To: Design
Subject: Fork-carried vacuum manipulator for sandwich panels

Contractors who clad halls and cold stores want to set heavy panels with one truck and one operator instead of a crane and a gang. We will build them a vacuum manipulator that rides on a forklift's forks. Each machine is made to a single customer's order, about 20 a year in all.

What it must do:
- Carry 500 kg at full reach. Panels are steel-skinned, about 3 m by 1.2 m.
- Take a panel lying on a stack, set it on a wall with either edge down, and offer it up to a ceiling.
- Hold a wall panel 2.3 m ahead of the forks' heels.
- With the truck standing still, trim 180 mm sideways and 250 mm outward, and turn 75 degrees to either side.
- Weigh 845 kg itself; customers' trucks are chosen on that figure.
- Travel without a panel inside 2.5 m width and 2.4 m height.
- Run from its own 24 V supply, 30 panels to a charge, outdoors in rain.

Safety follows EN 13155 for building sites. The full load stays held for five minutes without power, and with any one vacuum line lost. A burst line or power failure must not let the arm sink.

It must fit:
- ISO 2331 forks up to 150 mm wide, 40 to 50 mm thick and 1,200 mm long, with shanks up to 60 mm thick.
- A telehandler's quick-change frame, which takes two 80 mm cross tubes, 630 mm between centres, 550 mm above 36 mm locking eyes.

Works cost should stay near €32,000, with no more than €3,000 of tooling for the whole product. We are steel fabricators with a small machine shop. We can't stress-relieve large frames, so expect them to pull by a millimetre or two when welded.

**Design reasoning**

**What 500 kg does at full reach**

1. **Load case.** With the arm just below level and the head stretched out, the panel's centre is 1.88 m from the boom's foot joint: 4.9 kN × 1.88 m = 9.2 kN m. The arm, head and suction frame add about 4.7, so the joint must lift 13.9 kN m. A 0.5 g stop of machine and panel, 1,430 kg together, pulls forward with 7 kN.

**Turning a panel from the stack to the ceiling**

2. **Two pitching joints.** The cups must turn from facing down to facing up. One cylinder on a plain lever loses its arm near 180 degrees. A rotary drive for 13.9 kN m would need over four times the torque of the swivel's. So the boom pitches 100 degrees and the head 120, each on a cylinder.
3. **Four more motions.** Side shift and telescope trim the panel, a swivel faces it to the wall and a rotation sets its edge. The truck's own side shift would be cheaper, but not every truck has one.
4. **One pump.** Six electric drives would each need a reducer and a brake. One 24 V, 2.2 kW power pack with six solenoid valves serves the cost aim better. Counterbalance valves flanged to each actuator lock the oil in, so no hose holds a load. The operator positions by eye, without encoders.

**Force at the tight ends of travel**

5. **Boom pitch.** An 80 mm piston at 200 bar pushes 100 kN. Its arm is 166 mm at 100 degrees: 16.6 kN m at stall, about 15.0 after losses, against 13.9. With a centred panel, this is the tightest margin of the six drives.
6. **Head pitch.** Panel, frame and drives load it with up to 4.6 kN m. The 80/36 cylinder has a 66 mm arm at 0 degrees and gives about 5.7 after losses. At 120 degrees it pulls on 73 mm and gives 4.9 against 4.0.
7. **Swivel and rotation.** Helical rotary actuators bring their own bearings and stops, and hoses pass through their 66 mm bores. With the swivel's axis level, the panel is 0.40 m off it: 2.0 kN m, about 2.4 with the frame, against 3.0. The rotation's 1.5 kN m turns a panel gripped up to 300 mm off centre.

**A telescope with a short overlap**

8. **Tubes.** A 100 × 160 × 8 tube slides in a 140 × 200 × 10 one, with 300 mm of travel. Run out, the centres of the acetal pads and guide are only 288 mm apart. The 8.1 kN m there puts 28 kN on a pad and 36 kN on the guide.
9. **Its cylinder.** At a friction of 0.15 the bearings take 9.5 kN. Lifting head and panel takes 8.0 kN. Even together that is 17.5, against 21.9 kN of pull after losses. A longer overlap would ease this but lengthen and weigh down the boom.

**Sliding the whole arm sideways**

10. **Bars.** The carriage runs on two chromed 60 mm bars, 500 mm apart. The 19 kN m about them puts 38 kN on each bar and bends it to about 180 MPa, which quenched and tempered 42CrMo4 carries easily. At a friction of 0.15 the bushes take about 12 kN, within the 50/30 cylinder's 21.9.
11. **Catch.** Two tubular arms hook behind a bolted tie beam, 5 mm clear, and hold the carriage if the upper bar or its bushes fail. The screws' seats in the beam's 4 mm wall need a pull test.

**Holding on with half the vacuum**

12. **Two circuits.** Sixteen 250 mm cups hang on four arms. One circuit feeds the inner arms and the other the outer. A left and right split would leave the load 770 mm off the remaining cups' centre; this one stays balanced.
13. **Grip.** Eight cups at -0.65 bar, taken at 244 mm diameter, pull 24 kN. At a friction of 0.5 they hold 12 kN in shear, 2.5 times the load.
14. **Reserve.** The carriage's two uprights are welded tight and hold 5.4 litres each, so the reserve needs no separate tanks.
15. **Frame.** The 80 × 80 × 4 beam carries 1.23 kN at each arm. At the hub that is 1.3 kN m, about 50 MPa before its own weight. On the outer circuit alone it is 1.9 kN m, and 77 MPa with that weight.

**Staying on the forks**

16. **Clamps.** At full reach the machine tips over the pads in the pockets' front ends with 9.6 kN m. Over 0.945 m that is 5.1 kN on each rear clamp with the panel straight ahead. With the panel out to one side, one clamp may take up to 8.5 kN. A screw pushing down on the fork would have to jack up the machine. A loose stirrup instead presses the fork up against the roof.
17. **Heel pins.** A clamp holds by friction only, so a 32 mm pin lies behind each fork's shank.

**Frames that pull when welded**

18. **Machine late, then shim.** Pin bores, bush seats and drive seats are cut after welding. Shims take up the spread of the welded brackets. Each drive's second ring is set on the bolted drive and then dowelled, so it doesn't strain the housing.

**Rain, hoses and current**

19. **Cabinets.** Two 2 mm sheet cabinets stand on the fork pockets, low and far back. Batteries and electrics are on the right, oil on the left. Doors close on foam tape and the lids lap over the slopes.
20. **Lines.** Eight steel pipes climb the boom; hose loops above them take up stroke and pitch. Cables cross between the cabinets in a welded duct.
21. **Batteries.** Two 12 V, 120 Ah units stand in series.

**Making, at 20 a year**

- Frames: S355 tube sawn to length and laser-cut plate, MAG welded and painted; the inner boom is zinc-plated instead. No castings, so no patterns.
- Pins and bars: 42CrMo4, bought quenched and tempered, then turned, ground and chromed. Heel pins: zinc-plated C45.
- Bushes: turned bronze; the head's lined bushes are bought. Slides: milled acetal.
- Cabinets: laser-cut, folded DC01, powder-coated.
- Cups: turned aluminium discs. The rubber lip's two-part mould is the only forming tool.
- Bought: cylinders, rotary drives, valves, pumps, batteries and electrics.

**Assembly and service**

1. Weld, machine and paint the frames; press in the bushes.
2. Pin in the shift cylinder, set in the carriage, push the bars through and bolt on the tie beam.
3. Pin the telescope's cylinder into the inner boom, slide that into the outer boom and close the split guide.
4. Shim and pin on the boom, then the head.
5. Bolt on the cradle, rotation drive and suction frame.
6. Equip the cabinet backs on the bench, bolt them on and close them.
7. Lay lines, bleed, and test for leaks, holding and proof load.

The split guide is changed in place, and a torn cup is uncoupled by hand.

**Check against the brief**

- 500 kg at full reach: not shown yet. By the sums the drives lift it, but the boom's 8% spare rests on estimated masses and losses. Its torque must be measured; if it falls short, the cylinder needs a larger bore. The structure is to be tested with a proof load; its weak spot is the outer boom's wall under the pad, estimated at 160 MPa.
- Stack, wall and ceiling: met, by 100 + 120 degrees of pitch and 360 of rotation. Run out over a stack, the cups hang 0.47 m below the machine's base, so the truck must raise its forks.
- Wall reach 2.3 m: met, 2.6 m.
- Trim: met, with 200 mm sideways, 300 mm outward with the boom level, and 90 degrees to either side. With the boom upright, outward trim comes from the two pitching joints.
- Own mass 845 kg: missed. The estimate is 930 kg, so each truck's residual capacity must be checked at that figure. 85 kg must come out: lithium batteries of the same capacity save about 40, at a higher price and if their cut-outs bear the pump's starting current, and thinner frame plates must give the rest, with their strength worked out again.
- Travelling size: met, 2.25 m wide and 2.08 m high drawn in, which leaves 0.32 m for raising the forks.
- 30 panels a charge: about 2.3 Ah each, or 69 of 120 Ah, before vacuum pumps and controls; to be tested.
- Rain: sealing to be tested.
- One vacuum line lost: missed on wet skins; on dry ones the grip is to be tested. Double safety needs a friction of about 0.40; dry skins should give 0.5, but wet ones may not. So two straps from the suction frame must be able to hold the full load under an upright panel's lower edge until just before it is set down or offered up, which costs time on each panel. The last few centimetres to a wall hang on the cups alone, so nobody may be below. Three things have to be worked out: the straps' anchorage, since each takes 250 kg and the frame's M10 eyes are rated at 230 kg, and at less when pulled across; guards for the panel's edges; and a release that can be reached at the wall. The model that follows has neither these straps nor the weight saving yet, and both hold up its release.
- Five minutes without power: to be tested, since it depends on leakage.
- Burst line or power failure: missed at one steel pipe, which joins the boom cylinder's lifting chamber to its valve; if it bursts, the arm sinks. A passage in the barrel, or a valve flanged at that chamber's port, must replace it before release. Against burst hoses and lost power the flanged valves should hold every axis; to be tested.
- EN 13155 as a whole: not shown; its clauses for building sites have to be worked through.
- Forks: width and length met, by pockets 160 mm wide and open in front. Thickness is in doubt: a 50 mm fork has 51 mm at the front and heel plates, and a 60 mm shank 62 mm before its pin, which welding may take up. Plates and horns need more room, or finishing to a gauge after welding.
- Telehandler frame: tube and eye sizes met, with 80 mm tubes 630 mm apart and 550 mm above 36 mm eyes; lifting strength to be tested.
- Works cost and tooling: not costed; bought units, shop hours and the mould must be priced before release. The single hydraulic pump, positioning by eye, and sawn and laser-cut frames serve the first; the single mould serves the second.

design.py (build123d, millimetres) builds the pieces and their assembly, and ends with product, the parts list, where each made piece names the folder of its shop programs. Its other words: bodies: what moves as one, the first standing still; joins: how the copies of a body hold; joints: a tree, each at 0 in the pose drawn; stops: copies that meet at the end of a range; loops: pins that close a linkage; cables: drawn only; order: each copy with the way it comes from, and how far; show: about six seconds of the product at work; stands: false if it is held, hung or bolted down; mounted: what a wall, door or bench holds; slack: loose by nature, but captive; prop: only held or worked on; part_of: the larger machine; carries: the load of its use; yearly: how many are made in a year; spec: the ratings, loads, sizes and flows of such a product; drives: what moves each axis; tools: tool points with their payload; tolerances: datums, sizes and fits that matter, by piece. Part 1 of 5:

FILE: design.py
"""Fork-carried vacuum manipulator for sandwich panels: 500 kg, six hydraulic axes, sixteen cups.

x runs to the truck's right, y forward and z up, from the floor under the posts' rear faces.
"""

import math
from collections import defaultdict, namedtuple

from build123d import *


RIGHT, LEFT, FRONT, REAR, UP, DOWN = (1, 0, 0), (-1, 0, 0), (0, 1, 0), (0, -1, 0), (0, 0, 1), (0, 0, -1)
SIDES = (1, -1)  # right, left
ON, UNDER = (Align.CENTER, Align.CENTER, Align.MIN), (Align.CENTER, Align.CENTER, Align.MAX)

# Axes; points are (y, z)
SHIFT_TRAVEL = 200
BOOM_PIVOT = (675, 270)
BOOM_RANGE = 100
TELESCOPE_TRAVEL = 300
HEAD_PIVOT = (820, 1475)
HEAD_RANGE = 120
SWIVEL_Y, SWIVEL_RANGE = 1045, 180
AXIS_Z, ROTATION_RANGE = 1815, 360
BOOM_Y = BOOM_PIVOT[0]

# Threads and fits
PITCH = {4: 0.7, 5: 0.8, 6: 1, 8: 1.25, 10: 1.5, 12: 1.75, 16: 2, 20: 2.5}
CLEAR = {4: 4.5, 5: 5.5, 6: 6.6, 8: 9, 10: 11, 12: 13.5, 20: 21}
PILOT = 3.8  # for tapping screws 4.8
G14, G14_PITCH = 13.16, 1.337  # pipe thread G1/4, ISO 228
G18, G18_PITCH = 9.73, 0.907  # G1/8
RUNNING, PRESS, WELD_GAP = 0.08, 0.09, 0.2  # on the diameter; the chrome of pins and bars takes 0.04 of the first
BUSH_ALLOWANCE = 0.1  # a bush's bore closes by 0.07 when it is pressed in
LEAD_IN, SEAT_STEP, SEAT_SPARE = 0.5, 5, 2

# Hollow sections: across, deep, wall, corner radius
Section = namedtuple("Section", "w h wall r")
POST = Section(80, 80, 6, 12)
SILL = Section(80, 60, 6, 12)
SMALL_TUBE = Section(60, 60, 4, 8)
TANK = Section(80, 120, 8, 16)
OUTER = Section(140, 200, 10, 25)
INNER = Section(100, 160, 8, 20)
BEAM = Section(80, 80, 4, 8)
PLUG_HEAD, PLUG_DEEP, PLUG_GRIP = 5, 17, 0.08

# Plate thicknesses
HEAVY, PLATE, MEDIUM, LIGHT, THIN = 20, 15, 10, 8, 5
SHEET = 2  # also its inner bend radius

# Base
POST_X, POST_TOP = 315, 770
POCKET_X, POCKET_W, POCKET_H = 497, 160, 64  # for fork arms of ISO 2331 up to 150 x 50
POCKET_REAR, BASE_FRONT = -122, 925
TRAY_T, TRAY_TOP = 8, 72
FORK_PAD_L, NOSE_RAMP, NOSE_LAND, TIP_ROOM = 80, 30, 3, 12  # heel plate and nose pad: length, lead-in angle, its land, slots under the floor screws
POCKET_IN, POCKET_OUT = POCKET_X - POCKET_W / 2 - LIGHT, POCKET_X + POCKET_W / 2
FORK_T = 45
BRIDGE_REAR, BRIDGE_W, BRIDGE_T, BRIDGE_TOP, SLIT, STIRRUP_PLAY = -97, 75, 20, 104, 6, 1
STIRRUP_W, JAW_Z, NOTCH_FRONT = POCKET_W - 2 * STIRRUP_PLAY, POCKET_H - FORK_T - LIGHT, BRIDGE_REAR + BRIDGE_W + STIRRUP_PLAY
BRIDGE_Y = BRIDGE_REAR + BRIDGE_W / 2
MOUTH_W, ROOF_T, ROOF_FRONT = 20, 12, -4
KNOB_STUD = 80
HEEL_PIN, HEEL_PIN_D, HEEL_PIN_HEAD, HORN_R = (-200, 38), 32, 43, 32  # behind a fork's shank up to 60 thick
HORN_PITCH, HEEL_PIN_PLAY = 70, 1
HORN_XS = (POCKET_IN - PLATE, POCKET_IN - PLATE - HORN_PITCH)
HEEL_PIN_L = POCKET_OUT - HORN_XS[1]
CLIP_WIRE, CLIP_L, CLIP_HOLE, CLIP_AT = 6, 118, 6.5, PLATE + 10  # DIN 11024
HOOK, HOOK_R, HOOK_TIP, HOOK_LAP = (-100, 705), 60, 515, 60  # quick-change mount of a telehandler
HOOK_D, HOOK_BORE, HOOK_PROUD = 80, 35, 5
LOCK_EYE, LOCK_EYE_R, LOCK_BORE, EYE_BACKING_W = (-50, 155), 55, 36, 60
KNEE_X, KNEE_FRONT, KNEE_TOP, KNEE_WAIST, KNEE_TOE = 325, 195, 698, 300, 510
TIE_Y, TIE_Z, TIE_L, TIE_PAD, TIE_ACCESS = 130, 730, 700, 50, 20
DUCT, DUCT_L = (SILL.w + SMALL_TUBE.w / 2, POCKET_H - SILL.h / 2), 400
BAR_D, BAR_Y, BAR_ZS = 60, 135, (140, 640)
BAR_L = 2 * (KNEE_X + PLATE) + 0.5
SHIFT_Z, SHIFT_PIN_X, SHIFT_LUG_R = 525, -290, 30

# Pivot pins, all but the head's lever pin with a head, an end cap and one countersunk screw
PIN_D, BOOM_PIN_D = 35, 50
PIN_HEAD_T, PIN_CHAMFER = 6, 2
END_PLAY = {PIN_D: 1.5, BOOM_PIN_D: 2.5}  # more than a welded fork strays, so that no cap pinches it
CAP_D, LARGE_CAP_D, CAP_T = 50, 72, 8
PIN_FLAT, PIN_STOP, PIN_STOP_GAP = 5, (12, 36), 0.5  # a flat on each head lies against a welded stop
CAP_SCREW, CAP_SCREW_L, END_THREAD, END_HOLE = 10, 25, 21, 26
FLUSH_SEAT, FLUSH_T, FLUSH_CONE, FLUSH_PLAY = 45, 4.8, 4.5, 0.2  # the pin that passes through the collar; its ends are countersunk
FLUSH_SCREW, FLUSH_THREAD, FLUSH_HOLE = 6, 15, 19
BOSS_D, BOSS_L, BOSS_BEVEL = 55, 18, 1.5
FLUSH_SINK = (FLUSH_SEAT - PIN_D) / 2
FLUSH_SPAN = INNER.w - 2 * FLUSH_SINK
DIMPLE_D, DIMPLE_DEEP, SET_SCREW_L = 6.5, 2.5, 20

# Carriage
TANK_X, TANK_Y, TANK_BOTTOM, TANK_TOP, TANK_PORT = 105, 325, 98, 920, (10, 10)
TANK_REAR, TANK_FRONT = TANK_Y - TANK.h / 2, TANK_Y + TANK.h / 2
CHEEK_X = TANK_X + TANK.w / 2
HOUSING_D, HOUSING_L, HOUSING_LOBE = 85, 330, 57
GUIDE_BUSH_D, GUIDE_BUSH_L, GUIDE_FLANGE, GUIDE_FLANGE_T = 70, 60, 82, 10
WIPER_D, WIPER_T = 68, 5
GUIDE_CLEAR, GUIDE_LAND, GUIDE_RELIEF = 0.3, 25, 0.25  # on the diameter, long, a side
FOOT_LOBE, FOOT_CHEEK_TOP, FOOT_WINDOW, FOOT_WINDOW_D = 65, 420, (500, 270), 110
CATCH_Y, CATCH_BOTTOM, CATCH_TOP, CATCH_ARM_Z = 65, 700, 825, 793
GUSSET_L, GUSSET_H = 135, 68
ANCHOR, ANCHOR_R, ANCHOR_BOTTOM = (397, 955), 50, 780
ANCHOR_X = TANK_X - TANK.w / 2 - PLATE
GAUGE_Z, GAUGE_REACH = 965, 40
VALVE_PLATE_W, VALVE_PLATE_H, VALVE_PLATE_Z = 250, 240, 330
RELEASE_AT, FILTER_AT, SWITCH_AT, DEVICE_HOLES, DEVICE_T = (35, 412), (98, 412), (40, 240), 30, 38  # (x, z)

# Outer boom
BOOM_BOTTOM, BOOM_TOP = 380, 974
BOOM_LEVER, BOOM_LEVER_ANGLE, LEVER_R = 200, 255, 45
FOOT_PLATE_TOP, FOOT_PLATE_W, FOOT_PLATE_R = 540, 140, 62
BOOM_HUB_D, BOOM_HUB_L = 85, 274
BOOM_SHIM, BOOM_SHIMS = (BOOM_PIN_D, 62, 1), 3  # DIN 988; so many a side, or as the welded fork needs for 1 mm of play
BOOM_BUSH_D, BOOM_BUSH_L, BOOM_FLANGE, BOOM_FLANGE_T = 60, 50, 76, 4.5
TELESCOPE_FOOT_Z, TELESCOPE_PIN_Z = 345, 1070
COLLAR_W, COLLAR_L, COLLAR_R, COLLAR_T = 190, 244, 28, 12
COLLAR_SCREWS = [(82, -84), (82, -28), (82, 28), (82, 84), (30, -111), (30, 111)]  # one half
GUIDE_T, GUIDE_PLAY, GUIDE_SPLIT = 25, 0.3, 0.5
GUIDE_SPIGOT, SPIGOT_PLAY = 35, 0.2
PIPE_D, PIPE_WALL, PIPE_BOTTOM, PIPE_TOP = 10, 1.5, 520, 960
CLAMP_ZS, CLAMP_H, CLAMP_T = (580, 910), 60, 15
PIPE_X = OUTER.w / 2 + HEAVY + CLAMP_T
Run = namedtuple("Run", "y pipes pitch screws")
RIGHT_RUN, LEFT_RUN = Run(708, 3, 28, 94), Run(BOOM_Y, 5, 28, 146)

# Inner boom
EYE_NOTCH_D, EYE_NOTCH_L = 76, 50  # drawn in, the inner boom reaches down past its cylinder's eye
INNER_BOTTOM, INNER_TOP = BOOM_BOTTOM + TELESCOPE_TRAVEL - EYE_NOTCH_L, 1366
PAD_W, PAD_L, PAD_Z, SIDE_PAD_Z = 60, 100, 693, 745
PAD_SCREW, PAD_SCREWS, PAD_SINK, PAD_SHIM_T = 6, 60, 1.5, 1
PAD_STOP, PAD_STOP_PLAY = (8, 50, 6), 0.1
GREASE_WAY = (5, 46, 1.5)  # wide, long, deep
PAD_T = (OUTER.w - INNER.w) / 2 - OUTER.wall - GUIDE_PLAY - PAD_SHIM_T
TIP_REAR, TIP_LAP_Z, TIP_HEEL_Z, TIP_LEG_Y, TIP_LOBE = BOOM_Y - INNER.h / 2, 1330, 1385, 815, 42  # the cradle's corners swing past the edge above the heel
HEAD_RAM_PIN, TIP_EDGE_ANGLE, TIP_EDGE_L = (857, 924), 80, 340
PORT_HOLE, PORT_HOLE_D, PORT_SLOT, PORT_SLOT_L = (860, 990), 44, (885, 1251), 66
BULKHEADS = ((715, 1410), (765, 1395))  # vacuum, oil
GUARD_FROM, GUARD_L, GUARD_GAP, GUARD_LAP, GUARD_SCREWS = 15, 290, 13, 18, (30, 110, 200, 290)
GUARD_WINDOW = (70, 160, 10, (0, 118))  # for the cylinder's valve and its hoses

# Head and cradle
HEAD_LEVER, HEAD_LEVER_ANGLE, HEAD_LEVER_R, SET_SCREW_ANGLE = 140, -65, 35, 225
HEAD_LUG_X, HEAD_HUB_D, HEAD_HUB_L, HEAD_BUSH_D, HEAD_BUSH_FLANGE = 33, 56, 92, 39, 2
HEAD_SHIM = (PIN_D, 45, 1.5)  # DIN 988; one a side, as thick as the welded fork needs for 1 mm of play
HEAD_CHIN, HEAD_NOSE = (955, 1345), (1035, 1400)
SEAT_Z, SEAT_W, SEAT_REAR, SEAT_CORNER = 1420, 210, 935, 30
REGISTER, HUB_REGISTER, REGISTER_PLAY = 2, 1, 0.2  # each drive's flanges lie on faces that are milled after welding
COPE_REAR, COPE_FRONT, COPE_H = 947, 996, 4  # ends the lugs' seams short of the swivel drive's bolts
HEAD_FLANGE_Z, HEAD_FLANGE_REAR, HEAD_FLANGE_FRONT, CRADLE_W = 1628, 870, 940, 200
STEADY_R, STEADY_PLAY, STEADY_BOLT_X, STEADY_BOLT_YS = 118, 0.6, 80, (888, 920)
WIDE = {8: 11, 12: 16}  # holes in which a ring can be set
WASHER = {8: (8.4, 16, 1.6), 12: (13, 24, 2.5)}  # ISO 7089
DOWEL_D, DOWEL_L, STEADY_DOWEL_X, NOSE_DOWEL_X = 10, 30, 62, 30  # ISO 2338
DRIVE_D, DRIVE_BORE, SWIVEL_L, ROTATION_L, SHAFT_PROUD = 200, 66, 225, 270, 10
HOUSING_PCD, HOUSING_BOLTS, SHAFT_D, SHAFT_PCD, SHAFT_BOLTS, SPIGOT_D = 176, 12, 160, 130, 8, 100  # helical actuator's flanges
DRIVE_FLAT, SWIVEL_VALVE_ANGLE, SWIVEL_VALVE_AT, ROTATION_VALVE_AT = 97, -45, 125, 195
DRIVE_PORTS = {SWIVEL_L: ((75, 50), (75, 180)), ROTATION_L: ((85, 48), (85, 238))}  # angle from the valve, height
SWIVEL_Z = SEAT_Z + HEAVY - REGISTER
CRADLE_Z = SWIVEL_Z + SWIVEL_L + SHAFT_PROUD - REGISTER
CRADLE_TOP = CRADLE_Z + HEAVY
RING_Y, RING_R, RING_BORE, HOSE_NOTCH = 915, 110, 122, (34, 22)
CRADLE_GUSSET_L, CRADLE_GUSSET_H = 205, 75
CRADLE_DRAINS = [(0, side * 100) for side in SIDES]  # they also hold the base on the mill
NOSE_Y, NOSE_SCREW_XS, NOSE_GAP = RING_Y + ROTATION_L, (-78, -58, 58, 78), 2
RING_FACE, RING_BAR_Z = RING_Y + REGISTER, CRADLE_TOP + HEAVY / 2

# Suction frame
BEAM_REAR = NOSE_Y + SHAFT_PROUD + PLATE - HUB_REGISTER
BEAM_FRONT, BEAM_END = BEAM_REAR + BEAM.h, 1035
HUB_DISC_D, HUB_END, HUB_CROWN, HUB_H, HUB_WINDOW = 250, 235, 70, 190, 170
BEAM_ROOT = 110  # the beams begin so far from the hub's middle
HUB_SLOPE = math.atan2(HUB_H - BEAM.w / 2, HUB_END - HUB_CROWN)
RIM_SHORT = THIN / math.tan(HUB_SLOPE)  # a rim's square end stands on the beam and leaves a groove for the seam
DISTRIBUTOR_Z, DISTRIBUTOR_HOLES = 125, 50
ARM_XS, ARM_L, EYE_Z = (540, 1000), 990, 468
TEE_XS = (704, 746, 844, 884)
TEE_GROMMET, TEE_NECK, TEE_FEED, TEE_BRANCH = 20, 12.1, 24, 14
COUPLING_D, COUPLING_L, COUPLING_STEM, NIPPLE_D, NIPPLE_IN, NIPPLE_OUT = 16, 40, 7, 8, 14, 18
CUP_PITCH, CUP_D = 290, 250
CUP_ZS = [CUP_PITCH * (k - 1.5) for k in range(4)]
STRAP_L, STRAP_W, STRAP_BOLTS = 100, 40, 72
CUP_BAR_L, CUP_BAR_W, STEM_SPAN, STEM_D, STEM_L = 140, 30, 110, 10, 40
SPRING_D, SPRING_WIRE, SPRING_COILS, SPRING_FREE = 16, 2, 6, 36
SPRING_L = STEM_L - MEDIUM
DISC_D, DISC_T, DISC_FLAT, DISC_RIM, DISC_EDGE = 244, 22, 160, 6, 6
LIP_SEAT_D, LIP_SEAT_T, LIP_STAND, CUP_PORT = 200, 5, 8, 62
LIP_ROOT, LIP_TIP = 107, 1  # radius at which the skirt begins, and its thickness at the edge
TREAD_IN, TREAD_OUT, TREAD_T, TREAD_GROOVE = 74, 98, 5, (4, 2)  # radii, thickness, width and depth of a groove
STEM_THREAD, STEM_HOLE = 15, 17.5
ARM_FRONT = BEAM_FRONT + SMALL_TUBE.h
DISC_Y = ARM_FRONT + STEM_L
CUP_FACE = DISC_Y + DISC_T + LIP_STAND
PANEL_L, PANEL_H, PANEL_T, PANEL_RIB, PANEL_AT = 3060, 1180, 60, 100, (-60, AXIS_Z - 10)
PANEL_LINING = (12, 0.5)  # width and depth of the lines rolled into its skin

# Cabinets; points are (y, z) from the rear lower corner
CABINET_IN, CABINET_OUT, CABINET_H, CABINET_TOP_L = 378, 580, 679, 639
CABINET_W, CABINET_X = CABINET_OUT - CABINET_IN, (CABINET_IN + CABINET_OUT) / 2
CABINET_BROW = CABINET_H - (BASE_FRONT - CABINET_TOP_L)
BEND = 2 * SHEET  # what a bend takes of a wall
RETURN, RETURN_SCREW, REAR_SCREW_ZS, FRONT_SCREW_ZS = 26, 15, (295, 425), (70, 330)
REAR_TAB, REAR_TAB_W, SILL_SCREW = (165, 438), 20, (23, 16)
LID_SKIRT, LID_SCREW_YS, LID_SCREW_DOWN, BEACON_Y, BEACON_HOLES = 33, (35, 320, 605), 24, 85, 60
LID_UP = CABINET_H + SHEET  # its bends clear the walls
LID_LIP = 24
SLOPE_L, SLOPE_DRIP, SLOPE_SKIRT, SLOPE_SCREW_PITCH, SLOPE_SCREW_IN = 400, 10, 30, 160, 16
EAVES = 3  # each front wall ends so much lower, under the slope's drip edge
DOOR_AT, DOOR_W, DOOR_H, DOOR_LAP = (52, 3), 581, 410, 12
DOOR_SILL, DOOR_HEAD = RETURN + BEND, DOOR_AT[1] + DOOR_H - DOOR_LAP
DOOR_OPENING = (DOOR_AT[0] + DOOR_W / 2, (DOOR_SILL + DOOR_HEAD) / 2, DOOR_W - 2 * DOOR_LAP, DOOR_HEAD - DOOR_SILL)
SEAL_W, SEAL_T, SEAL_GAP = 10, 1.5, 1  # foam tape under doors and fascia, squeezed by a third
DOOR_FACE = SEAL_GAP + SHEET
DEVICE_NECK, LOCK_NECK, TONGUE_T, TONGUE_RAMP = 14, 8, 2.5, (6, 1.5)
LATCH_PLATE = 42
HINGE_ZS, HINGE_SCREW, HINGE_HEIGHT, DOOR_RANGE, LOCK_AT = (87, 323), 17, 9, 162, (604, 372)
FASCIA_REAR, FASCIA_RETURN, FASCIA_WINDOW, LATCH_AT = 637, 40, (776, 200, 230, 300), (680, 201)
CONTROLS, CONTROL_HOLE = ((773, 302), (773, 203), (773, 104)), 22.4  # for 22 mm panel devices, IEC 60947-5-1
FLOOR_SCREWS = [(x, y) for x in (440, 540) for y in (22, 880)]  # (x, y)
BATTERY, BATTERY_YS, BATTERY_BOLT_YS = (173, 330, 214), (215, 571), (37, 393, 749)
BATTERY_PLATE, BATTERY_PLAY = 6, 1  # round the largest case that BCI group 31 allows
VENTS, VENT_CUT, VENT_FLANGE = ((335, 580), (830, 90)), 92, 116  # louvred filters high and low, for the batteries' gas (EN 62485-3) and the oil's heat
EARTH_AT, EARTH_SCREW_L, EARTH_STUD_L = (865, 190), 20, 12
SHELL_STUD, DOOR_STUD, FASCIA_STUD = (170, 450), (110, 370), (850, 150)
HOLSTER_AT, HOLSTER_W, HOLSTER_DEEP, HOLSTER_LIP = (800, 295), 75, 52, 8.5
REMOTE_FOOT, BUTTON_D, BUTTON_H, COLLAR_H = -248, 20, 4, 7
SUCTION_BUTTON, RELEASE_BUTTONS = (-24, 35, 58), ((24, 35, 58), (0, -224, 50))
CABLE_HOOK_AT, CABLE_HOOK_DEEP, CABLE_HOOK_LIP = (675, 540), 70, 40
BRACKET_W, BRACKET_FOOT = 60, 24  # of holster and cable hook
BRACKET_SCREWS = [(BEND + BRACKET_FOOT / 2, side * BRACKET_W / 4) for side in SIDES]
REMOTE_SOCKET = (700, 330)

# Units on the cabinets' inner walls: centre, screw pattern, thread
Mount = namedtuple("Mount", "at holes thread")
PUMPS = [Mount((200, z), (120, 50), 5) for z in (600, 480)]
CHARGER = Mount((200, 345), (170, 70), 5)
BOARD = Mount((500, 560), (184, 124), 4)
FUSE, ISOLATOR, CONTACTOR = Mount((400, 345), (0, 70), 5), Mount((510, 345), (50, 0), 5), Mount((620, 345), (44, 0), 5)
BRANCH_FUSES = [Mount(at, (30, 0), 5) for at in ((345, 262), (600, 445))]  # charger, control
PACK_H, PACK_CHAMFER = 186, 3  # the power pack's block stands on the floor, over the tray; its chamfer clears the bend
POWER_PACK, MANIFOLD, JUNCTION = Mount((310, SHEET + PACK_H / 2), (60, 140), 8), Mount((520, 450), (280, 40), 8), Mount((200, 500), (0, 150), 5)
BOARD_L, BOARD_W, BOARD_T, STANDOFF_L = 200, 140, 2, 15
BOARD_PLUG_Y, BOARD_PLUG_PITCH = 56, 20
LOWER_PLUGS = ("supply", "key", "meter", "contactor", "pump 1", "pump 2", "release 1", "release 2")
BOARD_PLUGS = {**{name: (BOARD_PLUG_PITCH * (k - 3.5), -BOARD_PLUG_Y) for k, name in enumerate(LOWER_PLUGS)},
               "green": (-78, BOARD_PLUG_Y), "red": (-64, BOARD_PLUG_Y), "switch 1": (-47, BOARD_PLUG_Y), "switch 2": (-28, BOARD_PLUG_Y),
               "remote": (5, BOARD_PLUG_Y), "valves": (55, BOARD_PLUG_Y)}
SUPPLY_PEG_D, SUPPLY_PEGS = 3, (6.2, -3.3)  # the supply's header stands on two pegs
STATION_PITCH, MANIFOLD_T = 50, 70
THERMOSTAT_AT, THERMOSTAT_L = (-30, PACK_H / 2, 80), 45  # on the power pack's block
MANIFOLD_ROWS = ((-12, 24), (12, 54))  # a station's two ports are staggered, so that a spanner fits
VALVE_HOLES = [(-15.5, -20.25), (15.5, -20.25), (-15.5, 20.25), (15.5, 20.25)]  # ISO 4401 size 03
CABLE_GROMMET, VACUUM_GROMMET, GROMMET_D, HOSE_SLOT = (800, 250), (345, 440), 50, (520, 300, 330, 60)

# Cylinders, built to order with bushed cross-tube eyes
Ram = namedtuple("Ram", "bore rod tube stroke closed base_eye rod_eye valve floor piston gland banjos", defaults=[()])
SHIFT_RAM = Ram(50, 30, 60, SHIFT_TRAVEL, CHEEK_X - SHIFT_PIN_X - SHIFT_TRAVEL / 2, 76, 0, 125, 55, 30, 38)
BOOM_RAM = Ram(80, 45, 95, 299, 608, 96, 136, 205, 55, 45, 60, (70, 132))
TELESCOPE_RAM = Ram(50, 30, 60, TELESCOPE_TRAVEL, TELESCOPE_PIN_Z - TELESCOPE_TRAVEL - TELESCOPE_FOOT_Z, 116, INNER.w - 2 * BOSS_L - 2, 190, 42, 25, 28)
HEAD_RAM = Ram(80, 36, 95, 243, 424.5, 96, 62, 130, 48, 40, 54)
VALVE_ELBOW, SHORT_ELBOW, BULKHEAD_ELBOW, BULKHEAD_STEM, ELBOW_TAIL, BARB_HEIGHT, CUP_BARB, TEE_BARB = 85, 40, 20, 34, 45, 12, 24, 45
TEE_SOCKET, CHECK_VALVE_L, CHECK_BARB = 20, 30, 20
BANJO_D, BANJO_H, BANJO_THREAD = 22, 20, 10
BULKHEAD_HOLE, BULKHEAD_NUT, UNION_FLATS, HOSE_ELBOW, HOSE_NUT = 13.5, 6, 19, 16, 11
RAM_EYE_D, ROD_THREAD_L, RAM_PAD, HOLD_VALVE, HOLD_VALVE_HOLES = 56, 50, 8, (50, 90, 28), 60
SIDE_INLETS = {side: ((side * HOLD_VALVE[0] / 2, 0, HOLD_VALVE[2] / 2), (side, 0, 0)) for side in SIDES}
END_INLETS = {side: ((side * 13, -HOLD_VALVE[1] / 2, HOLD_VALVE[2] / 2), REAR) for side in SIDES}
INLET_DEEP = 13


def polar(centre, radius, angle):
    return centre[0] + radius * math.cos(math.radians(angle)), centre[1] + radius * math.sin(math.radians(angle))


def less(point, origin):
    return point[0] - origin[0], point[1] - origin[1], *point[2:]


def along_tip(distance, offset):
    """A point of the boom tip's leg: up its front edge, and forward of the cylinder's pin."""
    return polar(polar(HEAD_RAM_PIN, distance, TIP_EDGE_ANGLE), offset, TIP_EDGE_ANGLE - 90)


def pattern(mount):
    (y, z), (wide, high), _ = mount
    return sorted({(y + a * wide / 2, z + b * high / 2) for a in SIDES for b in SIDES})


def bolt_circle(diameter, count, turn=0):
    return [polar((0, 0), diameter / 2, turn + 360 * (k + 0.5) / count) for k in range(count)]


def pipe_offsets(run):
    return [run.pitch * (k - (run.pipes - 1) / 2) for k in range(run.pipes)]


BOOM_LEVER_PIN = polar(BOOM_PIVOT, BOOM_LEVER, BOOM_LEVER_ANGLE)
HEAD_LEVER_PIN = polar(HEAD_PIVOT, HEAD_LEVER, HEAD_LEVER_ANGLE)
SLOPE_MIDDLE = ((CABINET_TOP_L + BASE_FRONT) / 2, (CABINET_H + CABINET_BROW) / 2)
SLOPE_SCREWS = [polar(polar(SLOPE_MIDDLE, k * SLOPE_SCREW_PITCH, -45), SLOPE_SCREW_IN, 225) for k in (-1, 0, 1)]
LID_SCREWS = [(y, LID_UP - LID_SCREW_DOWN) for y in LID_SCREW_YS]


# ---------------------------------------------------------------- Features


def place(at, z=UP, x=None):
    """A frame at a point. With z to the right, a sketch lies in (y, z); with z to the rear, in (x, z)."""
    return Location(Plane(Vector(*at), x_dir=x or (FRONT if abs(tuple(z)[0]) > 0.9 else RIGHT), z_dir=z))


def belt(*corners, origin=(0, 0)):
    """An outline drawn anticlockwise round corners (x, y) and lobes (x, y, radius); a negative radius is hollow."""
    lobes = [(*less(corner, origin), 0)[:3] for corner in corners]
    normals = []
    for a, b in zip(lobes, lobes[1:] + lobes[:1]):
        heading = math.atan2(b[1] - a[1], b[0] - a[0])
        normals.append(math.degrees(heading - math.acos((a[2] - b[2]) / math.dist(a[:2], b[:2]))))
    with BuildSketch() as outline:
        with BuildLine():
            for k, (a, b) in enumerate(zip(lobes, lobes[1:] + lobes[:1])):
                if a[2]:
                    way = math.copysign(1, a[2])
                    turn = way * ((normals[k] - normals[k - 1]) * way % 360)
                    ThreePointArc(*[polar(a, a[2], normals[k - 1] + turn * part) for part in (0, 0.5, 1)])
                Line(polar(a, a[2], normals[k]), polar(b, b[2], normals[k]))
        make_face()
    return outline.sketch


def rounded(w, h, r, at=(0, 0)):
    with BuildSketch() as outline:
        with Locations(at):
            RectangleRounded(w, h, r)
    return outline.sketch


def hollow(section):
    with BuildSketch() as outline:
        RectangleRounded(section.w, section.h, section.r)
        RectangleRounded(section.w - 2 * section.wall, section.h - 2 * section.wall, section.r - section.wall, mode=Mode.SUBTRACT)
    return outline.sketch


def half_section(*points):
    """Points (radius, z) of a round piece."""
    with BuildSketch(Plane.XZ) as outline:
        with BuildLine():
            Polyline(*points, close=True)
        make_face()
    return outline.sketch


def hexagon(across_flats, at=Location()):
    with BuildSketch(Plane(at)) as outline:
        RegularPolygon(across_flats / 2, 6, major_radius=False)
    return outline.sketch


def holes(d, *points, way=UP, depth=None):
    """Holes whose mouths look toward way: through the piece, or so deep."""
    with Locations(*[place(point, way) for point in points]):
        if depth:
            Cylinder(d / 2, depth, align=UNDER, mode=Mode.SUBTRACT)
        else:
            Hole(d / 2)


def bores(d, thickness, *points):
    """Pin bores through a plate, with a lead-in at each face."""
    r = d / 2
    for point in points:
        cutter = half_section((0, 0), (r + LEAD_IN, 0), (r, LEAD_IN), (r, thickness - LEAD_IN), (r + LEAD_IN, thickness), (0, thickness))
        revolve(Pos(*point) * cutter, Axis((*point, 0), UP), mode=Mode.SUBTRACT)


def blind_thread(d, thread, depth, at):
    """A tapped hole below the frame at, with its core hole and the drill's point."""
    core = (d - PITCH[d]) / 2
    cutter = half_section((0, 0), (d / 2, 0), (d / 2, -thread), (core, -thread), (core, -depth), (0, -depth - core * math.tan(math.radians(20))))
    revolve(at * cutter, Axis.Z.located(at), mode=Mode.SUBTRACT)


def block(size, at=(0, 0, 0), edge=0, mode=Mode.ADD):
    """A box that stands on a point, its upright edges rounded."""
    if edge:
        extrude(Pos(*at) * rounded(size[0], size[1], edge), size[2], mode=mode)
    else:
        with Locations(at):
            Box(*size, align=ON, mode=mode)


def stub(d, length, *points, way=UP):
    with Locations(*[place(point, way) for point in points]):
        Cylinder(d / 2, length, align=ON)


def flange(start, end, out, rise, leg, angle=90, t=SHEET):
    """A bend and its leg. The sheet's edge runs from start to end on the face inside the bend; it ran toward out and turns toward rise."""
    with BuildSketch(Plane(Vector(*start), x_dir=out, z_dir=Vector(out).cross(Vector(rise)))) as section:
        with BuildLine():
            inner, outer = CenterArc((0, t), t, -90, angle), CenterArc((0, t), 2 * t, -90, angle)
            Line(inner @ 0, outer @ 0)
            Polyline(inner @ 1, inner @ 1 + (inner % 1) * leg, outer @ 1 + (inner % 1) * leg, outer @ 1)
        make_face()
    run = Vector(*end) - Vector(*start)
    extrude(section.sketch, run.length, dir=run.normalized())


def cut_tube(section, length):
    with BuildPart() as tube:
        extrude(hollow(section), length)
    return tube.part


def flat(outline, thickness):
    with BuildPart() as plate:
        extrude(outline, thickness, dir=UP)
    return plate.part


# ---------------------------------------------------------------- Base


def make_sill():
    """One lies under the posts. A second takes the toes of the knee plates to the fork pockets."""
    return cut_tube(SILL, 2 * POCKET_IN)


def make_cable_duct():
    """Guards the cables between the two cabinets where the carriage passes"""
    return cut_tube(SMALL_TUBE, DUCT_L)


def make_post():
    return cut_tube(POST, POST_TOP - POCKET_H)


def pocket_wall(top):
    """The side of a fork pocket, notched for the clamp's stirrup."""
    rear = BRIDGE_REAR - SLIT
    return flat(belt((POCKET_REAR, 0), (BASE_FRONT, 0), (BASE_FRONT, top), (NOTCH_FRONT, top), (NOTCH_FRONT, THIN), (rear, THIN), (rear, top), (POCKET_REAR, top)), LIGHT)


def make_pocket_inner_wall():
    return pocket_wall(POCKET_H)


def make_pocket_outer_wall():
    return pocket_wall(TRAY_TOP)


def make_pocket_floor():
    return flat(rounded(POCKET_W, BASE_FRONT - POCKET_REAR, 3), THIN)


def make_heel_plate():
    """As thick as the jaw, so that the fork bears here once a slack stirrup has sunk to the floor"""
    return flat(rounded(POCKET_W - 2 * THIN, FORK_PAD_L, 3), LIGHT)


def make_nose_pad():
    """Hangs under the tray's front end and keeps the fork's contact there as the fork bends. The fork's tip rides up its ramp"""
    rear, run = -FORK_PAD_L / 2, (LIGHT - NOSE_LAND) / math.tan(math.radians(NOSE_RAMP))
    (inner, screw_y), (outer, _) = FLOOR_SCREWS[1::2]
    with BuildPart() as pad:
        block((POCKET_W, FORK_PAD_L, LIGHT))
        with BuildSketch(Plane.YZ):
            Polygon((rear, NOSE_LAND), (rear + run, LIGHT), (rear, LIGHT), align=None)
        extrude(amount=POCKET_W / 2, both=True, mode=Mode.SUBTRACT)
        with BuildSketch():
            with Locations(*[(side * (outer - inner) / 2, screw_y - BASE_FRONT - rear) for side in SIDES]):
                SlotCenterToCenter(2 * POCKET_X - inner - outer, TIP_ROOM)
        extrude(amount=LIGHT, mode=Mode.SUBTRACT)
    return pad.part


def make_tray():
    """Roof of a fork pocket and floor under a cabinet, notched round the post."""
    knee, post = KNEE_X + PLATE, POST_X + POST.w / 2
    with BuildPart() as tray:
        extrude(belt((post, 0), (POCKET_IN, 0), (POCKET_IN, ROOF_FRONT), (POCKET_OUT, ROOF_FRONT), (POCKET_OUT, BASE_FRONT), (knee, BASE_FRONT), (knee, POST.h), (post, POST.h),
                     origin=(CABINET_X, 0)), TRAY_T)
        holes(8, *[less(point, (CABINET_X, 0)) for point in FLOOR_SCREWS], *[(0, y) for y in BATTERY_BOLT_YS])
    return tray.part


def make_clamp_roof():
    """Spans from the mouth bar to the tray, and its two ears are welded to the pocket's walls. The clamp's stud stands on it.

    At rated reach the nose pad bears 12 kN and the stud 5.1 kN, which bends roof and mouth bar to less than 120 MPa.
    """
    half, ear, rear = STIRRUP_W / 2 - STIRRUP_PLAY, POCKET_W / 2, POCKET_REAR + MOUTH_W
    inner = POCKET_IN - POCKET_X
    return flat(belt((-half, rear), (half, rear), (half, NOTCH_FRONT), (ear, NOTCH_FRONT), (ear, ROOF_FRONT), (inner, ROOF_FRONT), (inner, NOTCH_FRONT), (-half, NOTCH_FRONT)), ROOF_T)


def make_clamp_bridge():
    """Top of a loose stirrup round fork and roof. The knob lifts only the stirrup, whose jaw presses the fork up against the roof."""
    with BuildPart() as bridge:
        block((STIRRUP_W, BRIDGE_W, BRIDGE_T))
        holes(16, (0, 0))
    return bridge.part


def make_clamp_cheek():
    return flat(rounded(BRIDGE_W, BRIDGE_TOP - JAW_Z, 2), LIGHT)


def make_clamp_jaw():
    """Passes under the fork"""
    return flat(rounded(STIRRUP_W, BRIDGE_W, 2), LIGHT)


def make_heel_horn():
    """Two of these reach back past each fork's heel, on the pocket's inner side"""
    with BuildPart() as horn:
        extrude(belt((*HEEL_PIN, HORN_R), (POCKET_REAR, POCKET_H - SILL.h), (0, POCKET_H - SILL.h), (0, POCKET_H), origin=HEEL_PIN), PLATE)
        holes(HEEL_PIN_D + HEEL_PIN_PLAY, (0, 0))
    return horn.part


def make_heel_pin():
    """Lies in two horns and across the whole pocket behind the fork's heel, so that the machine can't slide off.

    If one pin alone takes the 7 kN of a 0.5 g stop, from an 80 mm fork against the outer wall, it bends to 200 MPa
    """
    r, head = HEEL_PIN_D / 2, HEEL_PIN_HEAD / 2
    with BuildPart() as pin:
        revolve(half_section((0, -LIGHT), (head - 1, -LIGHT), (head, 1 - LIGHT), (head, 0), (r, 0), (r, HEEL_PIN_L - PIN_CHAMFER), (r - PIN_CHAMFER, HEEL_PIN_L), (0, HEEL_PIN_L)))
        holes(CLIP_HOLE, (0, 0, CLIP_AT), way=RIGHT)
    return pin.part


def make_mouth_bar():
    with BuildPart() as bar:
        block((POCKET_OUT - POCKET_IN, MOUTH_W, ROOF_T))
    return bar.part


def hook_plate(*lower_corners):
    with BuildPart() as plate:
        extrude(belt((*HOOK, HOOK_R), *lower_corners, (HOOK_LAP, HOOK[1] + HOOK_R), origin=HOOK), HEAVY)
        holes(HOOK_D + WELD_GAP, (0, 0))
    return plate.part


def make_outer_hook_plate():
    return hook_plate((0, HOOK_TIP), (HOOK_LAP, HOOK_TIP))


def make_inner_hook_plate():
    return hook_plate((HOOK_LAP, HOOK[1] - HOOK_R))


def sleeve(d, bore, length, edge=1):
    """A turned tube about its middle, chamfered at all four edges."""
    with BuildPart() as tube:
        Cylinder(d / 2, length)
        Hole(bore / 2)
        chamfer(tube.edges().filter_by(GeomType.CIRCLE), edge)
    return tube.part


def make_hook_tube():
    return sleeve(HOOK_D, HOOK_BORE, POST.w + 2 * (HEAVY + HOOK_PROUD))


def make_lock_eye():
    with BuildPart() as eye:
        extrude(belt((*LOCK_EYE, LOCK_EYE_R), (HOOK_LAP, LOCK_EYE[1] - LOCK_EYE_R), (HOOK_LAP, LOCK_EYE[1] + LOCK_EYE_R), origin=LOCK_EYE), HEAVY)
        holes(LOCK_BORE, (0, 0))
    return eye.part


def make_eye_backing():
    """Ties a lock eye to the post's rear face."""
    return flat(rounded(EYE_BACKING_W, 2 * LOCK_EYE_R, 2), MEDIUM)


def make_knee_plate():
    """Braces a post against the second sill and holds the ends of both guide bars"""
    origin, foot = (BAR_Y, BAR_ZS[0]), POCKET_H
    with BuildPart() as plate:
        extrude(belt((POST.h, foot), (KNEE_TOE, foot), (KNEE_TOE, TRAY_TOP + HEAVY), (KNEE_FRONT + 60, KNEE_WAIST, -60),
                     (KNEE_FRONT - 30, KNEE_TOP - 30, 30), (POST.h, KNEE_TOP), origin=origin), PLATE)
        bores(BAR_D, PLATE, *[less((BAR_Y, z), origin) for z in BAR_ZS])
    return plate.part


def make_shift_lug():
    with BuildPart() as lug:
        root = -KNEE_X - SHIFT_PIN_X
        extrude(belt((0, 0, SHIFT_LUG_R), (root, SHIFT_LUG_R + MEDIUM), (root, -SHIFT_LUG_R - MEDIUM)), MEDIUM)
        bores(PIN_D, MEDIUM, (0, 0))
    return lug.part


def make_tie_pad():
    with BuildPart() as pad:
        extrude(rounded(TIE_PAD, TIE_PAD, 4), HEAVY)
        holes(12, (0, 0))
    return pad.part


def make_tie_beam():
    with BuildPart() as beam:
        extrude(hollow(SMALL_TUBE), TIE_L / 2, both=True)
        holes(CLEAR[12], *[(-SMALL_TUBE.w / 2, 0, side * POST_X) for side in SIDES], way=LEFT, depth=SMALL_TUBE.wall)
        holes(TIE_ACCESS, *[(SMALL_TUBE.w / 2, 0, side * POST_X) for side in SIDES], way=RIGHT, depth=SMALL_TUBE.wall)  # lets the screw's head in
    return beam.part


def make_guide_bar():
    with BuildPart() as bar:
        Cylinder((BAR_D - RUNNING) / 2, BAR_L)
        chamfer(bar.edges().filter_by(GeomType.CIRCLE), PIN_CHAMFER)
        for side in SIDES:
            blind_thread(CAP_SCREW, END_THREAD, END_HOLE, place((0, 0, side * BAR_L / 2), (0, 0, side)))
    return bar.part


# ---------------------------------------------------------------- Pins


def headed_pin(d, head, span):
    """A hard-chromed pivot pin, f7: the head lies below z = 0 with its flat toward +x, the tapped end just past the span."""
    r, end = (d - RUNNING) / 2, span + END_PLAY[d]
    with BuildPart() as pin:
        revolve(half_section((0, -PIN_HEAD_T), (head / 2 - 1, -PIN_HEAD_T), (head / 2, 1 - PIN_HEAD_T), (head / 2, 0), (r, 0),
                             (r, end - PIN_CHAMFER), (r - PIN_CHAMFER, end), (0, end)))
        block((2 * PIN_FLAT, head, PIN_HEAD_T), (head / 2, 0, -PIN_HEAD_T), mode=Mode.SUBTRACT)
        blind_thread(CAP_SCREW, END_THREAD, END_HOLE, place((0, 0, end)))
    return pin.part


def make_pin_stop():
    """Keeps a pin from turning, so that only the bushes wear"""
    return flat(rounded(*PIN_STOP, 2), LIGHT)


def make_pin_boss():
    """Welded into each wall of the inner boom and dressed flush; it gives the flush pin 13 mm of seat."""
    r, bore = (BOSS_D - WELD_GAP) / 2, PIN_D / 2
    with BuildPart() as boss:
        revolve(half_section((bore, -BOSS_L), (r - 1, -BOSS_L), (r, 1 - BOSS_L), (r, -BOSS_BEVEL), (r - BOSS_BEVEL, 0), (FLUSH_SEAT / 2, 0), (bore, -FLUSH_SINK)))
    return boss.part


def make_flush_pin():
    """Holds the telescope's rod; head and cap are sunk in the inner boom's bosses."""
    r, end = (PIN_D - RUNNING) / 2, FLUSH_SPAN + FLUSH_PLAY
    with BuildPart() as pin:
        revolve(half_section((0, -FLUSH_T), (r + FLUSH_CONE, -FLUSH_T), (r + FLUSH_CONE, -FLUSH_CONE), (r, 0), (r, end - LEAD_IN), (r - LEAD_IN, end), (0, end)))
        blind_thread(FLUSH_SCREW, FLUSH_THREAD, FLUSH_HOLE, place((0, 0, end)))
    return pin.part


def make_short_pin():
    return headed_pin(PIN_D, CAP_D, INNER.w)


def make_fork_pin():
    return headed_pin(PIN_D, CAP_D, INNER.w + 2 * PLATE)


def make_long_pin():
    return headed_pin(PIN_D, CAP_D, OUTER.w + 2 * PLATE)


def make_boom_pin():
    return headed_pin(BOOM_PIN_D, LARGE_CAP_D, 2 * (CHEEK_X + PLATE))


def make_lever_pin():
    """Lies flush in the head's lugs, since it passes between the cheeks; a set screw enters each dimple"""
    r, dimple = (PIN_D - RUNNING) / 2, DIMPLE_D / 2
    cutter = half_section((0, 1), (dimple, 1), (dimple, -DIMPLE_DEEP), (0, -DIMPLE_DEEP - dimple * math.tan(math.radians(20))))
    with BuildPart() as pin:
        Cylinder(r, 2 * (HEAD_LUG_X + PLATE))
        chamfer(pin.edges().filter_by(GeomType.CIRCLE), PIN_CHAMFER)
        for side in SIDES:
            at = place((r, 0, side * (HEAD_LUG_X + PLATE / 2)), RIGHT)
            revolve(at * cutter, Axis.Z.located(at), mode=Mode.SUBTRACT)
    return pin.part


def end_cap(screw, t, *rim):
    hole, sink = CLEAR[screw] / 2, 1.12 * screw  # countersunk for ISO 10642
    with BuildPart() as cap:
        revolve(half_section((hole, 0), *rim, (sink, t), (hole, t - sink + hole)))
    return cap.part


def raised_cap(d):
    return end_cap(CAP_SCREW, CAP_T, (d / 2, 0), (d / 2, CAP_T - 1.5), (d / 2 - 1.5, CAP_T))


def make_flush_cap():
    r = (PIN_D - RUNNING) / 2
    return end_cap(FLUSH_SCREW, FLUSH_T, (r, 0), (r + FLUSH_CONE, FLUSH_CONE), (r + FLUSH_CONE, FLUSH_T))


def make_pin_cap():
    return raised_cap(CAP_D)


def make_large_cap():
    return raised_cap(LARGE_CAP_D)


# ---------------------------------------------------------------- Carriage


def make_reservoir():
    """An upright of the carriage, welded tight: 5.4 litres of vacuum for one circuit."""
    return cut_tube(TANK, TANK_TOP - TANK_BOTTOM)


def make_reservoir_cap():
    with BuildPart() as cap:
        extrude(rounded(TANK.w, TANK.h, TANK.r), LIGHT)
        holes(G14, TANK_PORT)
    return cap.part


def make_foot_cheek():
    """Carries the lower bush housing, a reservoir and the boom's pin"""
    bar = (BAR_Y, BAR_ZS[0])
    with BuildPart() as cheek:
        extrude(belt((*bar, HOUSING_LOBE), (TANK_FRONT, TANK_BOTTOM + 40, 30), (*BOOM_PIVOT, FOOT_LOBE), (TANK_FRONT - 30, FOOT_CHEEK_TOP - 30, 30),
                     (TANK_REAR + 40, FOOT_CHEEK_TOP - 30, 30), origin=BOOM_PIVOT), PLATE)
        holes(HOUSING_D + WELD_GAP, less(bar, BOOM_PIVOT))
        holes(FOOT_WINDOW_D, less(FOOT_WINDOW, BOOM_PIVOT))
        bores(BOOM_PIN_D, PLATE, (0, 0))
    return cheek.part


def upper_cheek(thickness, *tail):
    reach = TANK_FRONT - BAR_Y - 40
    with BuildPart() as cheek:
        extrude(belt((0, 0, HOUSING_LOBE), *tail, (reach, 20 - HOUSING_LOBE, 20), (reach, HOUSING_LOBE - 20, 20)), thickness)
        holes(HOUSING_D + WELD_GAP, (0, 0))
        if tail:
            holes(CLEAR[20], tail[0][:2])
    return cheek.part


def make_upper_cheek():
    return upper_cheek(PLATE)


def make_drive_cheek():
    """The right upper cheek, whose tail takes the rod of the shift cylinder"""
    return upper_cheek(HEAVY, (0, SHIFT_Z - BAR_ZS[1], 35))


def make_bush_housing():
    """A tube with a seat for a bush at each end. Both housings are bored in the welded carriage from one datum, to 0.05 on their centres"""
    return seated_tube(HOUSING_D, HOUSING_L, GUIDE_BUSH_D, GUIDE_BUSH_L)


def seated_tube(d, length, bush_d, bush_l):
    r, half, seat, bore, depth = d / 2, length / 2, bush_d / 2, (bush_d - SEAT_STEP) / 2, bush_l + SEAT_SPARE
    end = [(bore, half - depth), (seat, half - depth), (seat, half - 1), (seat + 1, half), (r - 1, half), (r, half - 1)]
    with BuildPart() as tube:
        revolve(half_section(*end, *[(radius, -z) for radius, z in reversed(end)]))
        holes(6, (r, 0, 0), way=RIGHT, depth=r)  # for the grease nipple
    return tube.part


def flanged_bush(bore, d, length, flange_d, flange_t, *mouth):
    """A bronze bush, pressed in below z = 0."""
    r, inside = (d + PRESS) / 2, bore / 2
    with BuildPart() as bush:
        revolve(half_section((inside + 1, -length), (r - 1, -length), (r, 1 - length), (r, 0), (flange_d / 2, 0), (flange_d / 2, flange_t - 1),
                             (flange_d / 2 - 1, flange_t), *mouth, (inside, 1 - length)))
    return bush.part


def make_guide_bush():
    """Bears on a short land, at 13 MPa, and is relieved toward both ends. At full reach the bar slopes by 5 mrad: 0.13 over the land, in 0.27 of play."""
    floor, land = GUIDE_FLANGE_T - WIPER_T, (BAR_D + GUIDE_CLEAR) / 2
    middle, ends = (floor - GUIDE_BUSH_L) / 2, land + GUIDE_RELIEF
    mouth = (WIPER_D / 2 + LEAD_IN, GUIDE_FLANGE_T), (WIPER_D / 2, GUIDE_FLANGE_T - LEAD_IN), (WIPER_D / 2, floor), (ends, floor)
    return flanged_bush(2 * ends, GUIDE_BUSH_D, GUIDE_BUSH_L, GUIDE_FLANGE, GUIDE_FLANGE_T, *mouth, (land, middle + GUIDE_LAND / 2), (land, middle - GUIDE_LAND / 2))


def make_catch_arm():
    return cut_tube(SMALL_TUBE, TANK_REAR - CATCH_Y - SMALL_TUBE.h / 2)


def make_catch_stub():
    """Hangs behind the tie beam, 5 mm clear of it."""
    return cut_tube(SMALL_TUBE, CATCH_TOP - CATCH_BOTTOM)


def make_catch_gusset():
    return flat(belt((0, 0), (0, GUSSET_H), (-THIN, GUSSET_H), (-GUSSET_L, THIN), (-GUSSET_L, 0)), MEDIUM)


def make_anchor_lug():
    with BuildPart() as lug:
        extrude(belt((*ANCHOR, ANCHOR_R), (TANK_REAR, TANK_TOP + LIGHT), (TANK_REAR, ANCHOR_BOTTOM), (TANK_FRONT - HEAVY, ANCHOR_BOTTOM), origin=ANCHOR), PLATE)
        bores(PIN_D, PLATE, (0, 0))
    return lug.part


def make_valve_plate():
    """Ties the reservoirs together and carries the vacuum valves"""
    with BuildPart() as plate:
        extrude(rounded(VALVE_PLATE_W, VALVE_PLATE_H, 10), LIGHT)
        holes(5, *[(side * x + k * DEVICE_HOLES / 2, z - VALVE_PLATE_Z) for x, z in (RELEASE_AT, FILTER_AT, SWITCH_AT) for side in SIDES for k in SIDES])
    return plate.part

# ---------------------------------------------------------------- Outer boom


def make_outer_boom():
    """Under the rear wear pad its wall bends to 160 MPa, and to 270 at twice the rated load.

    Run out, the front and rear pads lie under two grease nipples."""
    with BuildPart() as boom:
        extrude(hollow(OUTER), BOOM_TOP - BOOM_BOTTOM)
        holes(6, (0, 0, PAD_Z - BOOM_BOTTOM), way=FRONT)
    return boom.part


def make_foot_plate():
    """Carries the boom on its hub, and runs on down as the cylinder's lever"""
    top, half = FOOT_PLATE_TOP - BOOM_PIVOT[1] - 20, FOOT_PLATE_W / 2 - 20
    lever = less(BOOM_LEVER_PIN, BOOM_PIVOT)
    with BuildPart() as plate:
        extrude(belt((*lever, LEVER_R), (MEDIUM, 0, FOOT_PLATE_R), (half, top, 20), (-half, top, 20)), PLATE)
        holes(BOOM_HUB_D + WELD_GAP, (0, 0))
        bores(PIN_D, PLATE, lever, (0, TELESCOPE_FOOT_Z - BOOM_PIVOT[1]))
    return plate.part


def make_boom_hub():
    return seated_tube(BOOM_HUB_D, BOOM_HUB_L, BOOM_BUSH_D, BOOM_BUSH_L)


def make_boom_bush():
    inside = (BOOM_PIN_D + BUSH_ALLOWANCE) / 2
    return flanged_bush(2 * inside, BOOM_BUSH_D, BOOM_BUSH_L, BOOM_FLANGE, BOOM_FLANGE_T, (inside + 1, BOOM_FLANGE_T), (inside, BOOM_FLANGE_T - 1))


def outer_bore(play):
    inset = OUTER.wall + play
    return rounded(OUTER.w - 2 * inset, OUTER.h - 2 * inset, OUTER.r - inset)


def make_collar():
    with BuildPart() as collar:
        extrude(rounded(COLLAR_W, COLLAR_L, COLLAR_R), COLLAR_T)
        extrude(outer_bore(0), COLLAR_T, mode=Mode.SUBTRACT)
        holes(8, *[(side * x, y) for x, y in COLLAR_SCREWS for side in SIDES])
    return collar.part


def collar_half(thickness, play, spigot=0):
    with BuildPart() as half:
        extrude(rounded(COLLAR_W, COLLAR_L, COLLAR_R), thickness)
        if spigot:
            extrude(outer_bore(SPIGOT_PLAY), -spigot)
        extrude(rounded(INNER.w + 2 * play, INNER.h + 2 * play, INNER.r + play), thickness + spigot, both=True, mode=Mode.SUBTRACT)
        split(bisect_by=Plane.YZ.offset(GUIDE_SPLIT))
        holes(CLEAR[8], *COLLAR_SCREWS)
    return half.part


def make_guide_half():
    """The inner boom's upper bearing, milled to suit the measured tubes. Its spigot passes 36 kN to the collar; split, it is changed in place."""
    return collar_half(GUIDE_T, GUIDE_PLAY, GUIDE_SPIGOT)


def make_keeper_half():
    return collar_half(THIN, 2)


def clamp_pad(run):
    with BuildPart() as pad:
        extrude(rounded(run.screws + 24, CLAMP_H - HEAVY, 4), HEAVY)
        holes(8, *[(side * run.screws / 2, 0) for side in SIDES])
    return pad.part


def make_right_clamp_pad():
    return clamp_pad(RIGHT_RUN)


def make_left_clamp_pad():
    return clamp_pad(LEFT_RUN)


def make_pipe():
    with BuildPart() as pipe:
        Cylinder(PIPE_D / 2, PIPE_TOP - PIPE_BOTTOM, align=ON)
        Hole(PIPE_D / 2 - PIPE_WALL)
    return pipe.part


# ---------------------------------------------------------------- Inner boom

PAD_FACES = [(RIGHT, INNER.w / 2, SIDE_PAD_Z), (LEFT, INNER.w / 2, SIDE_PAD_Z), (FRONT, INNER.h / 2, PAD_Z), (REAR, INNER.h / 2, PAD_Z)]


def make_inner_boom():
    with BuildPart() as boom:
        extrude(hollow(INNER), INNER_TOP - INNER_BOTTOM)
        holes(BOSS_D, (0, 0, TELESCOPE_PIN_Z - INNER_BOTTOM), way=RIGHT)
        holes(EYE_NOTCH_D, (0, 0, EYE_NOTCH_L - EYE_NOTCH_D / 2), way=RIGHT)
        for way, _, z in PAD_FACES[::2]:
            holes(PAD_SCREW, *[(0, 0, z - INNER_BOTTOM + side * PAD_SCREWS / 2) for side in SIDES], way=way)
    return boom.part


def make_boom_cap():
    with BuildPart() as cap:
        extrude(rounded(INNER.w, INNER.h, INNER.r), THIN)
        holes(10, (0, 0))  # drains the plating bath
    return cap.part


def make_wear_pad():
    """The inner boom's lower bearing, one on each face, with a grease way across it. Run out and level, the rear one bears 28 kN, 5 MPa"""
    hole, sink, seat, (wide, long, deep) = CLEAR[PAD_SCREW] / 2, 1.12 * PAD_SCREW, PAD_T - PAD_SINK, GREASE_WAY
    with BuildPart() as pad:
        extrude(rounded(PAD_L, PAD_W, 6), PAD_T)
        with BuildSketch(Plane.XY.offset(PAD_T)):
            SlotOverall(long, wide, rotation=90)
        extrude(amount=-deep, mode=Mode.SUBTRACT)
        for side in SIDES:
            at = (side * PAD_SCREWS / 2, 0, 0)
            cutter = half_section((0, 0), (hole, 0), (hole, seat - sink + hole), (sink + PAD_SINK, PAD_T), (0, PAD_T))
            revolve(Pos(*at) * cutter, Axis(at, UP), mode=Mode.SUBTRACT)
    return pad.part


def make_pad_shim():
    """Its gauge is chosen to set the telescope's play"""
    with BuildPart() as shim:
        extrude(rounded(PAD_L, PAD_W, 6), PAD_SHIM_T)
        holes(CLEAR[PAD_SCREW], *[(side * PAD_SCREWS / 2, 0) for side in SIDES])
    return shim.part


def make_pad_stop():
    """One is welded on at each end of a wear pad, against a gauge, and takes its drag off the screws"""
    return flat(rounded(*PAD_STOP[:2], 1), PAD_STOP[2])


def make_tip_cheek():
    """Right and left are alike. Each carries the head's pin above and its cylinder's pin below; two openings lie over the cylinder's ends."""
    with BuildPart() as cheek:
        extrude(belt((TIP_REAR, TIP_LAP_Z), (TIP_LEG_Y - 10, TIP_LAP_Z - 10, -10), (*HEAD_RAM_PIN, TIP_LOBE), (*along_tip(TIP_EDGE_L, TIP_LOBE - 30), 30),
                     (*HEAD_PIVOT, TIP_LOBE), (TIP_REAR, TIP_HEEL_Z), origin=HEAD_PIVOT), PLATE)
        bores(PIN_D, PLATE, (0, 0), less(HEAD_RAM_PIN, HEAD_PIVOT))
        holes(PORT_HOLE_D, less(PORT_HOLE, HEAD_PIVOT))
        with BuildSketch():
            with Locations(less(PORT_SLOT, HEAD_PIVOT)):
                SlotOverall(PORT_SLOT_L, PORT_HOLE_D)
        extrude(amount=PLATE, mode=Mode.SUBTRACT)
        holes(BULKHEAD_HOLE, *[less(point, HEAD_PIVOT) for point in BULKHEADS])
        holes(5, *[less(along_tip(up, TIP_LOBE - GUARD_LAP / 2), HEAD_PIVOT) for up in GUARD_SCREWS])
    return cheek.part


def make_guard():
    """A channel over the head cylinder, screwed to both cheeks."""
    half = INNER.w / 2 + PLATE - SHEET
    with BuildPart() as guard:
        block((2 * half, GUARD_L, SHEET), (0, GUARD_FROM + GUARD_L / 2, 0))
        for side in SIDES:
            flange((side * half, GUARD_FROM, 0), (side * half, GUARD_FROM + GUARD_L, 0), (side, 0, 0), DOWN, GUARD_GAP + GUARD_LAP - SHEET)
        extrude(rounded(*GUARD_WINDOW), SHEET, mode=Mode.SUBTRACT)
        holes(CLEAR[5], *[(0, up, -GUARD_GAP - GUARD_LAP / 2) for up in GUARD_SCREWS], way=RIGHT)
    return guard.part


# ---------------------------------------------------------------- Head and cradle


def make_head_lug():
    lever = less(HEAD_LEVER_PIN, HEAD_PIVOT)
    with BuildPart() as lug:
        extrude(belt((*HEAD_PIVOT, TIP_LOBE), (*HEAD_LEVER_PIN, HEAD_LEVER_R), HEAD_CHIN, HEAD_NOSE, (HEAD_NOSE[0], SEAT_Z), (SEAT_REAR, SEAT_Z),
                     (SEAT_REAR, HEAD_FLANGE_Z), (HEAD_FLANGE_REAR + THIN, HEAD_FLANGE_Z), origin=HEAD_PIVOT), PLATE)
        extrude(rounded(COPE_FRONT - COPE_REAR, 2 * COPE_H, 3, less(((COPE_REAR + COPE_FRONT) / 2, SEAT_Z), HEAD_PIVOT)), PLATE, mode=Mode.SUBTRACT)
        holes(HEAD_HUB_D + WELD_GAP, (0, 0))
        bores(PIN_D, PLATE, lever)
        holes(6, (*polar(lever, HEAD_LEVER_R, SET_SCREW_ANGLE), PLATE / 2), way=(*polar((0, 0), 1, SET_SCREW_ANGLE), 0), depth=HEAD_LEVER_R)
    return lug.part


def make_head_hub():
    return sleeve(HEAD_HUB_D, HEAD_BUSH_D, HEAD_HUB_L)


def register(d, z, depth=REGISTER):
    """A shallow seat for a drive's flange, milled after welding."""
    with Locations((0, 0, z)):
        Cylinder((d + REGISTER_PLAY) / 2, 2 * depth, mode=Mode.SUBTRACT)


def make_drive_seat():
    half, rear = SEAT_W / 2, SEAT_REAR - SWIVEL_Y
    with BuildPart() as seat:
        extrude(belt((-half, rear), (half, rear), (half, -rear - SEAT_CORNER), (half - SEAT_CORNER, -rear), (SEAT_CORNER - half, -rear), (-half, -rear - SEAT_CORNER)), HEAVY)
        holes(DRIVE_BORE, (0, 0))
        register(DRIVE_D, HEAVY)
        holes(CLEAR[12], *bolt_circle(HOUSING_PCD, HOUSING_BOLTS))
    return seat.part


STEADY_BOLTS = [(side * STEADY_BOLT_X, y - SWIVEL_Y) for side in SIDES for y in STEADY_BOLT_YS]
STEADY_DOWELS = [(side * STEADY_DOWEL_X, sum(STEADY_BOLT_YS) / 2 - SWIVEL_Y) for side in SIDES]
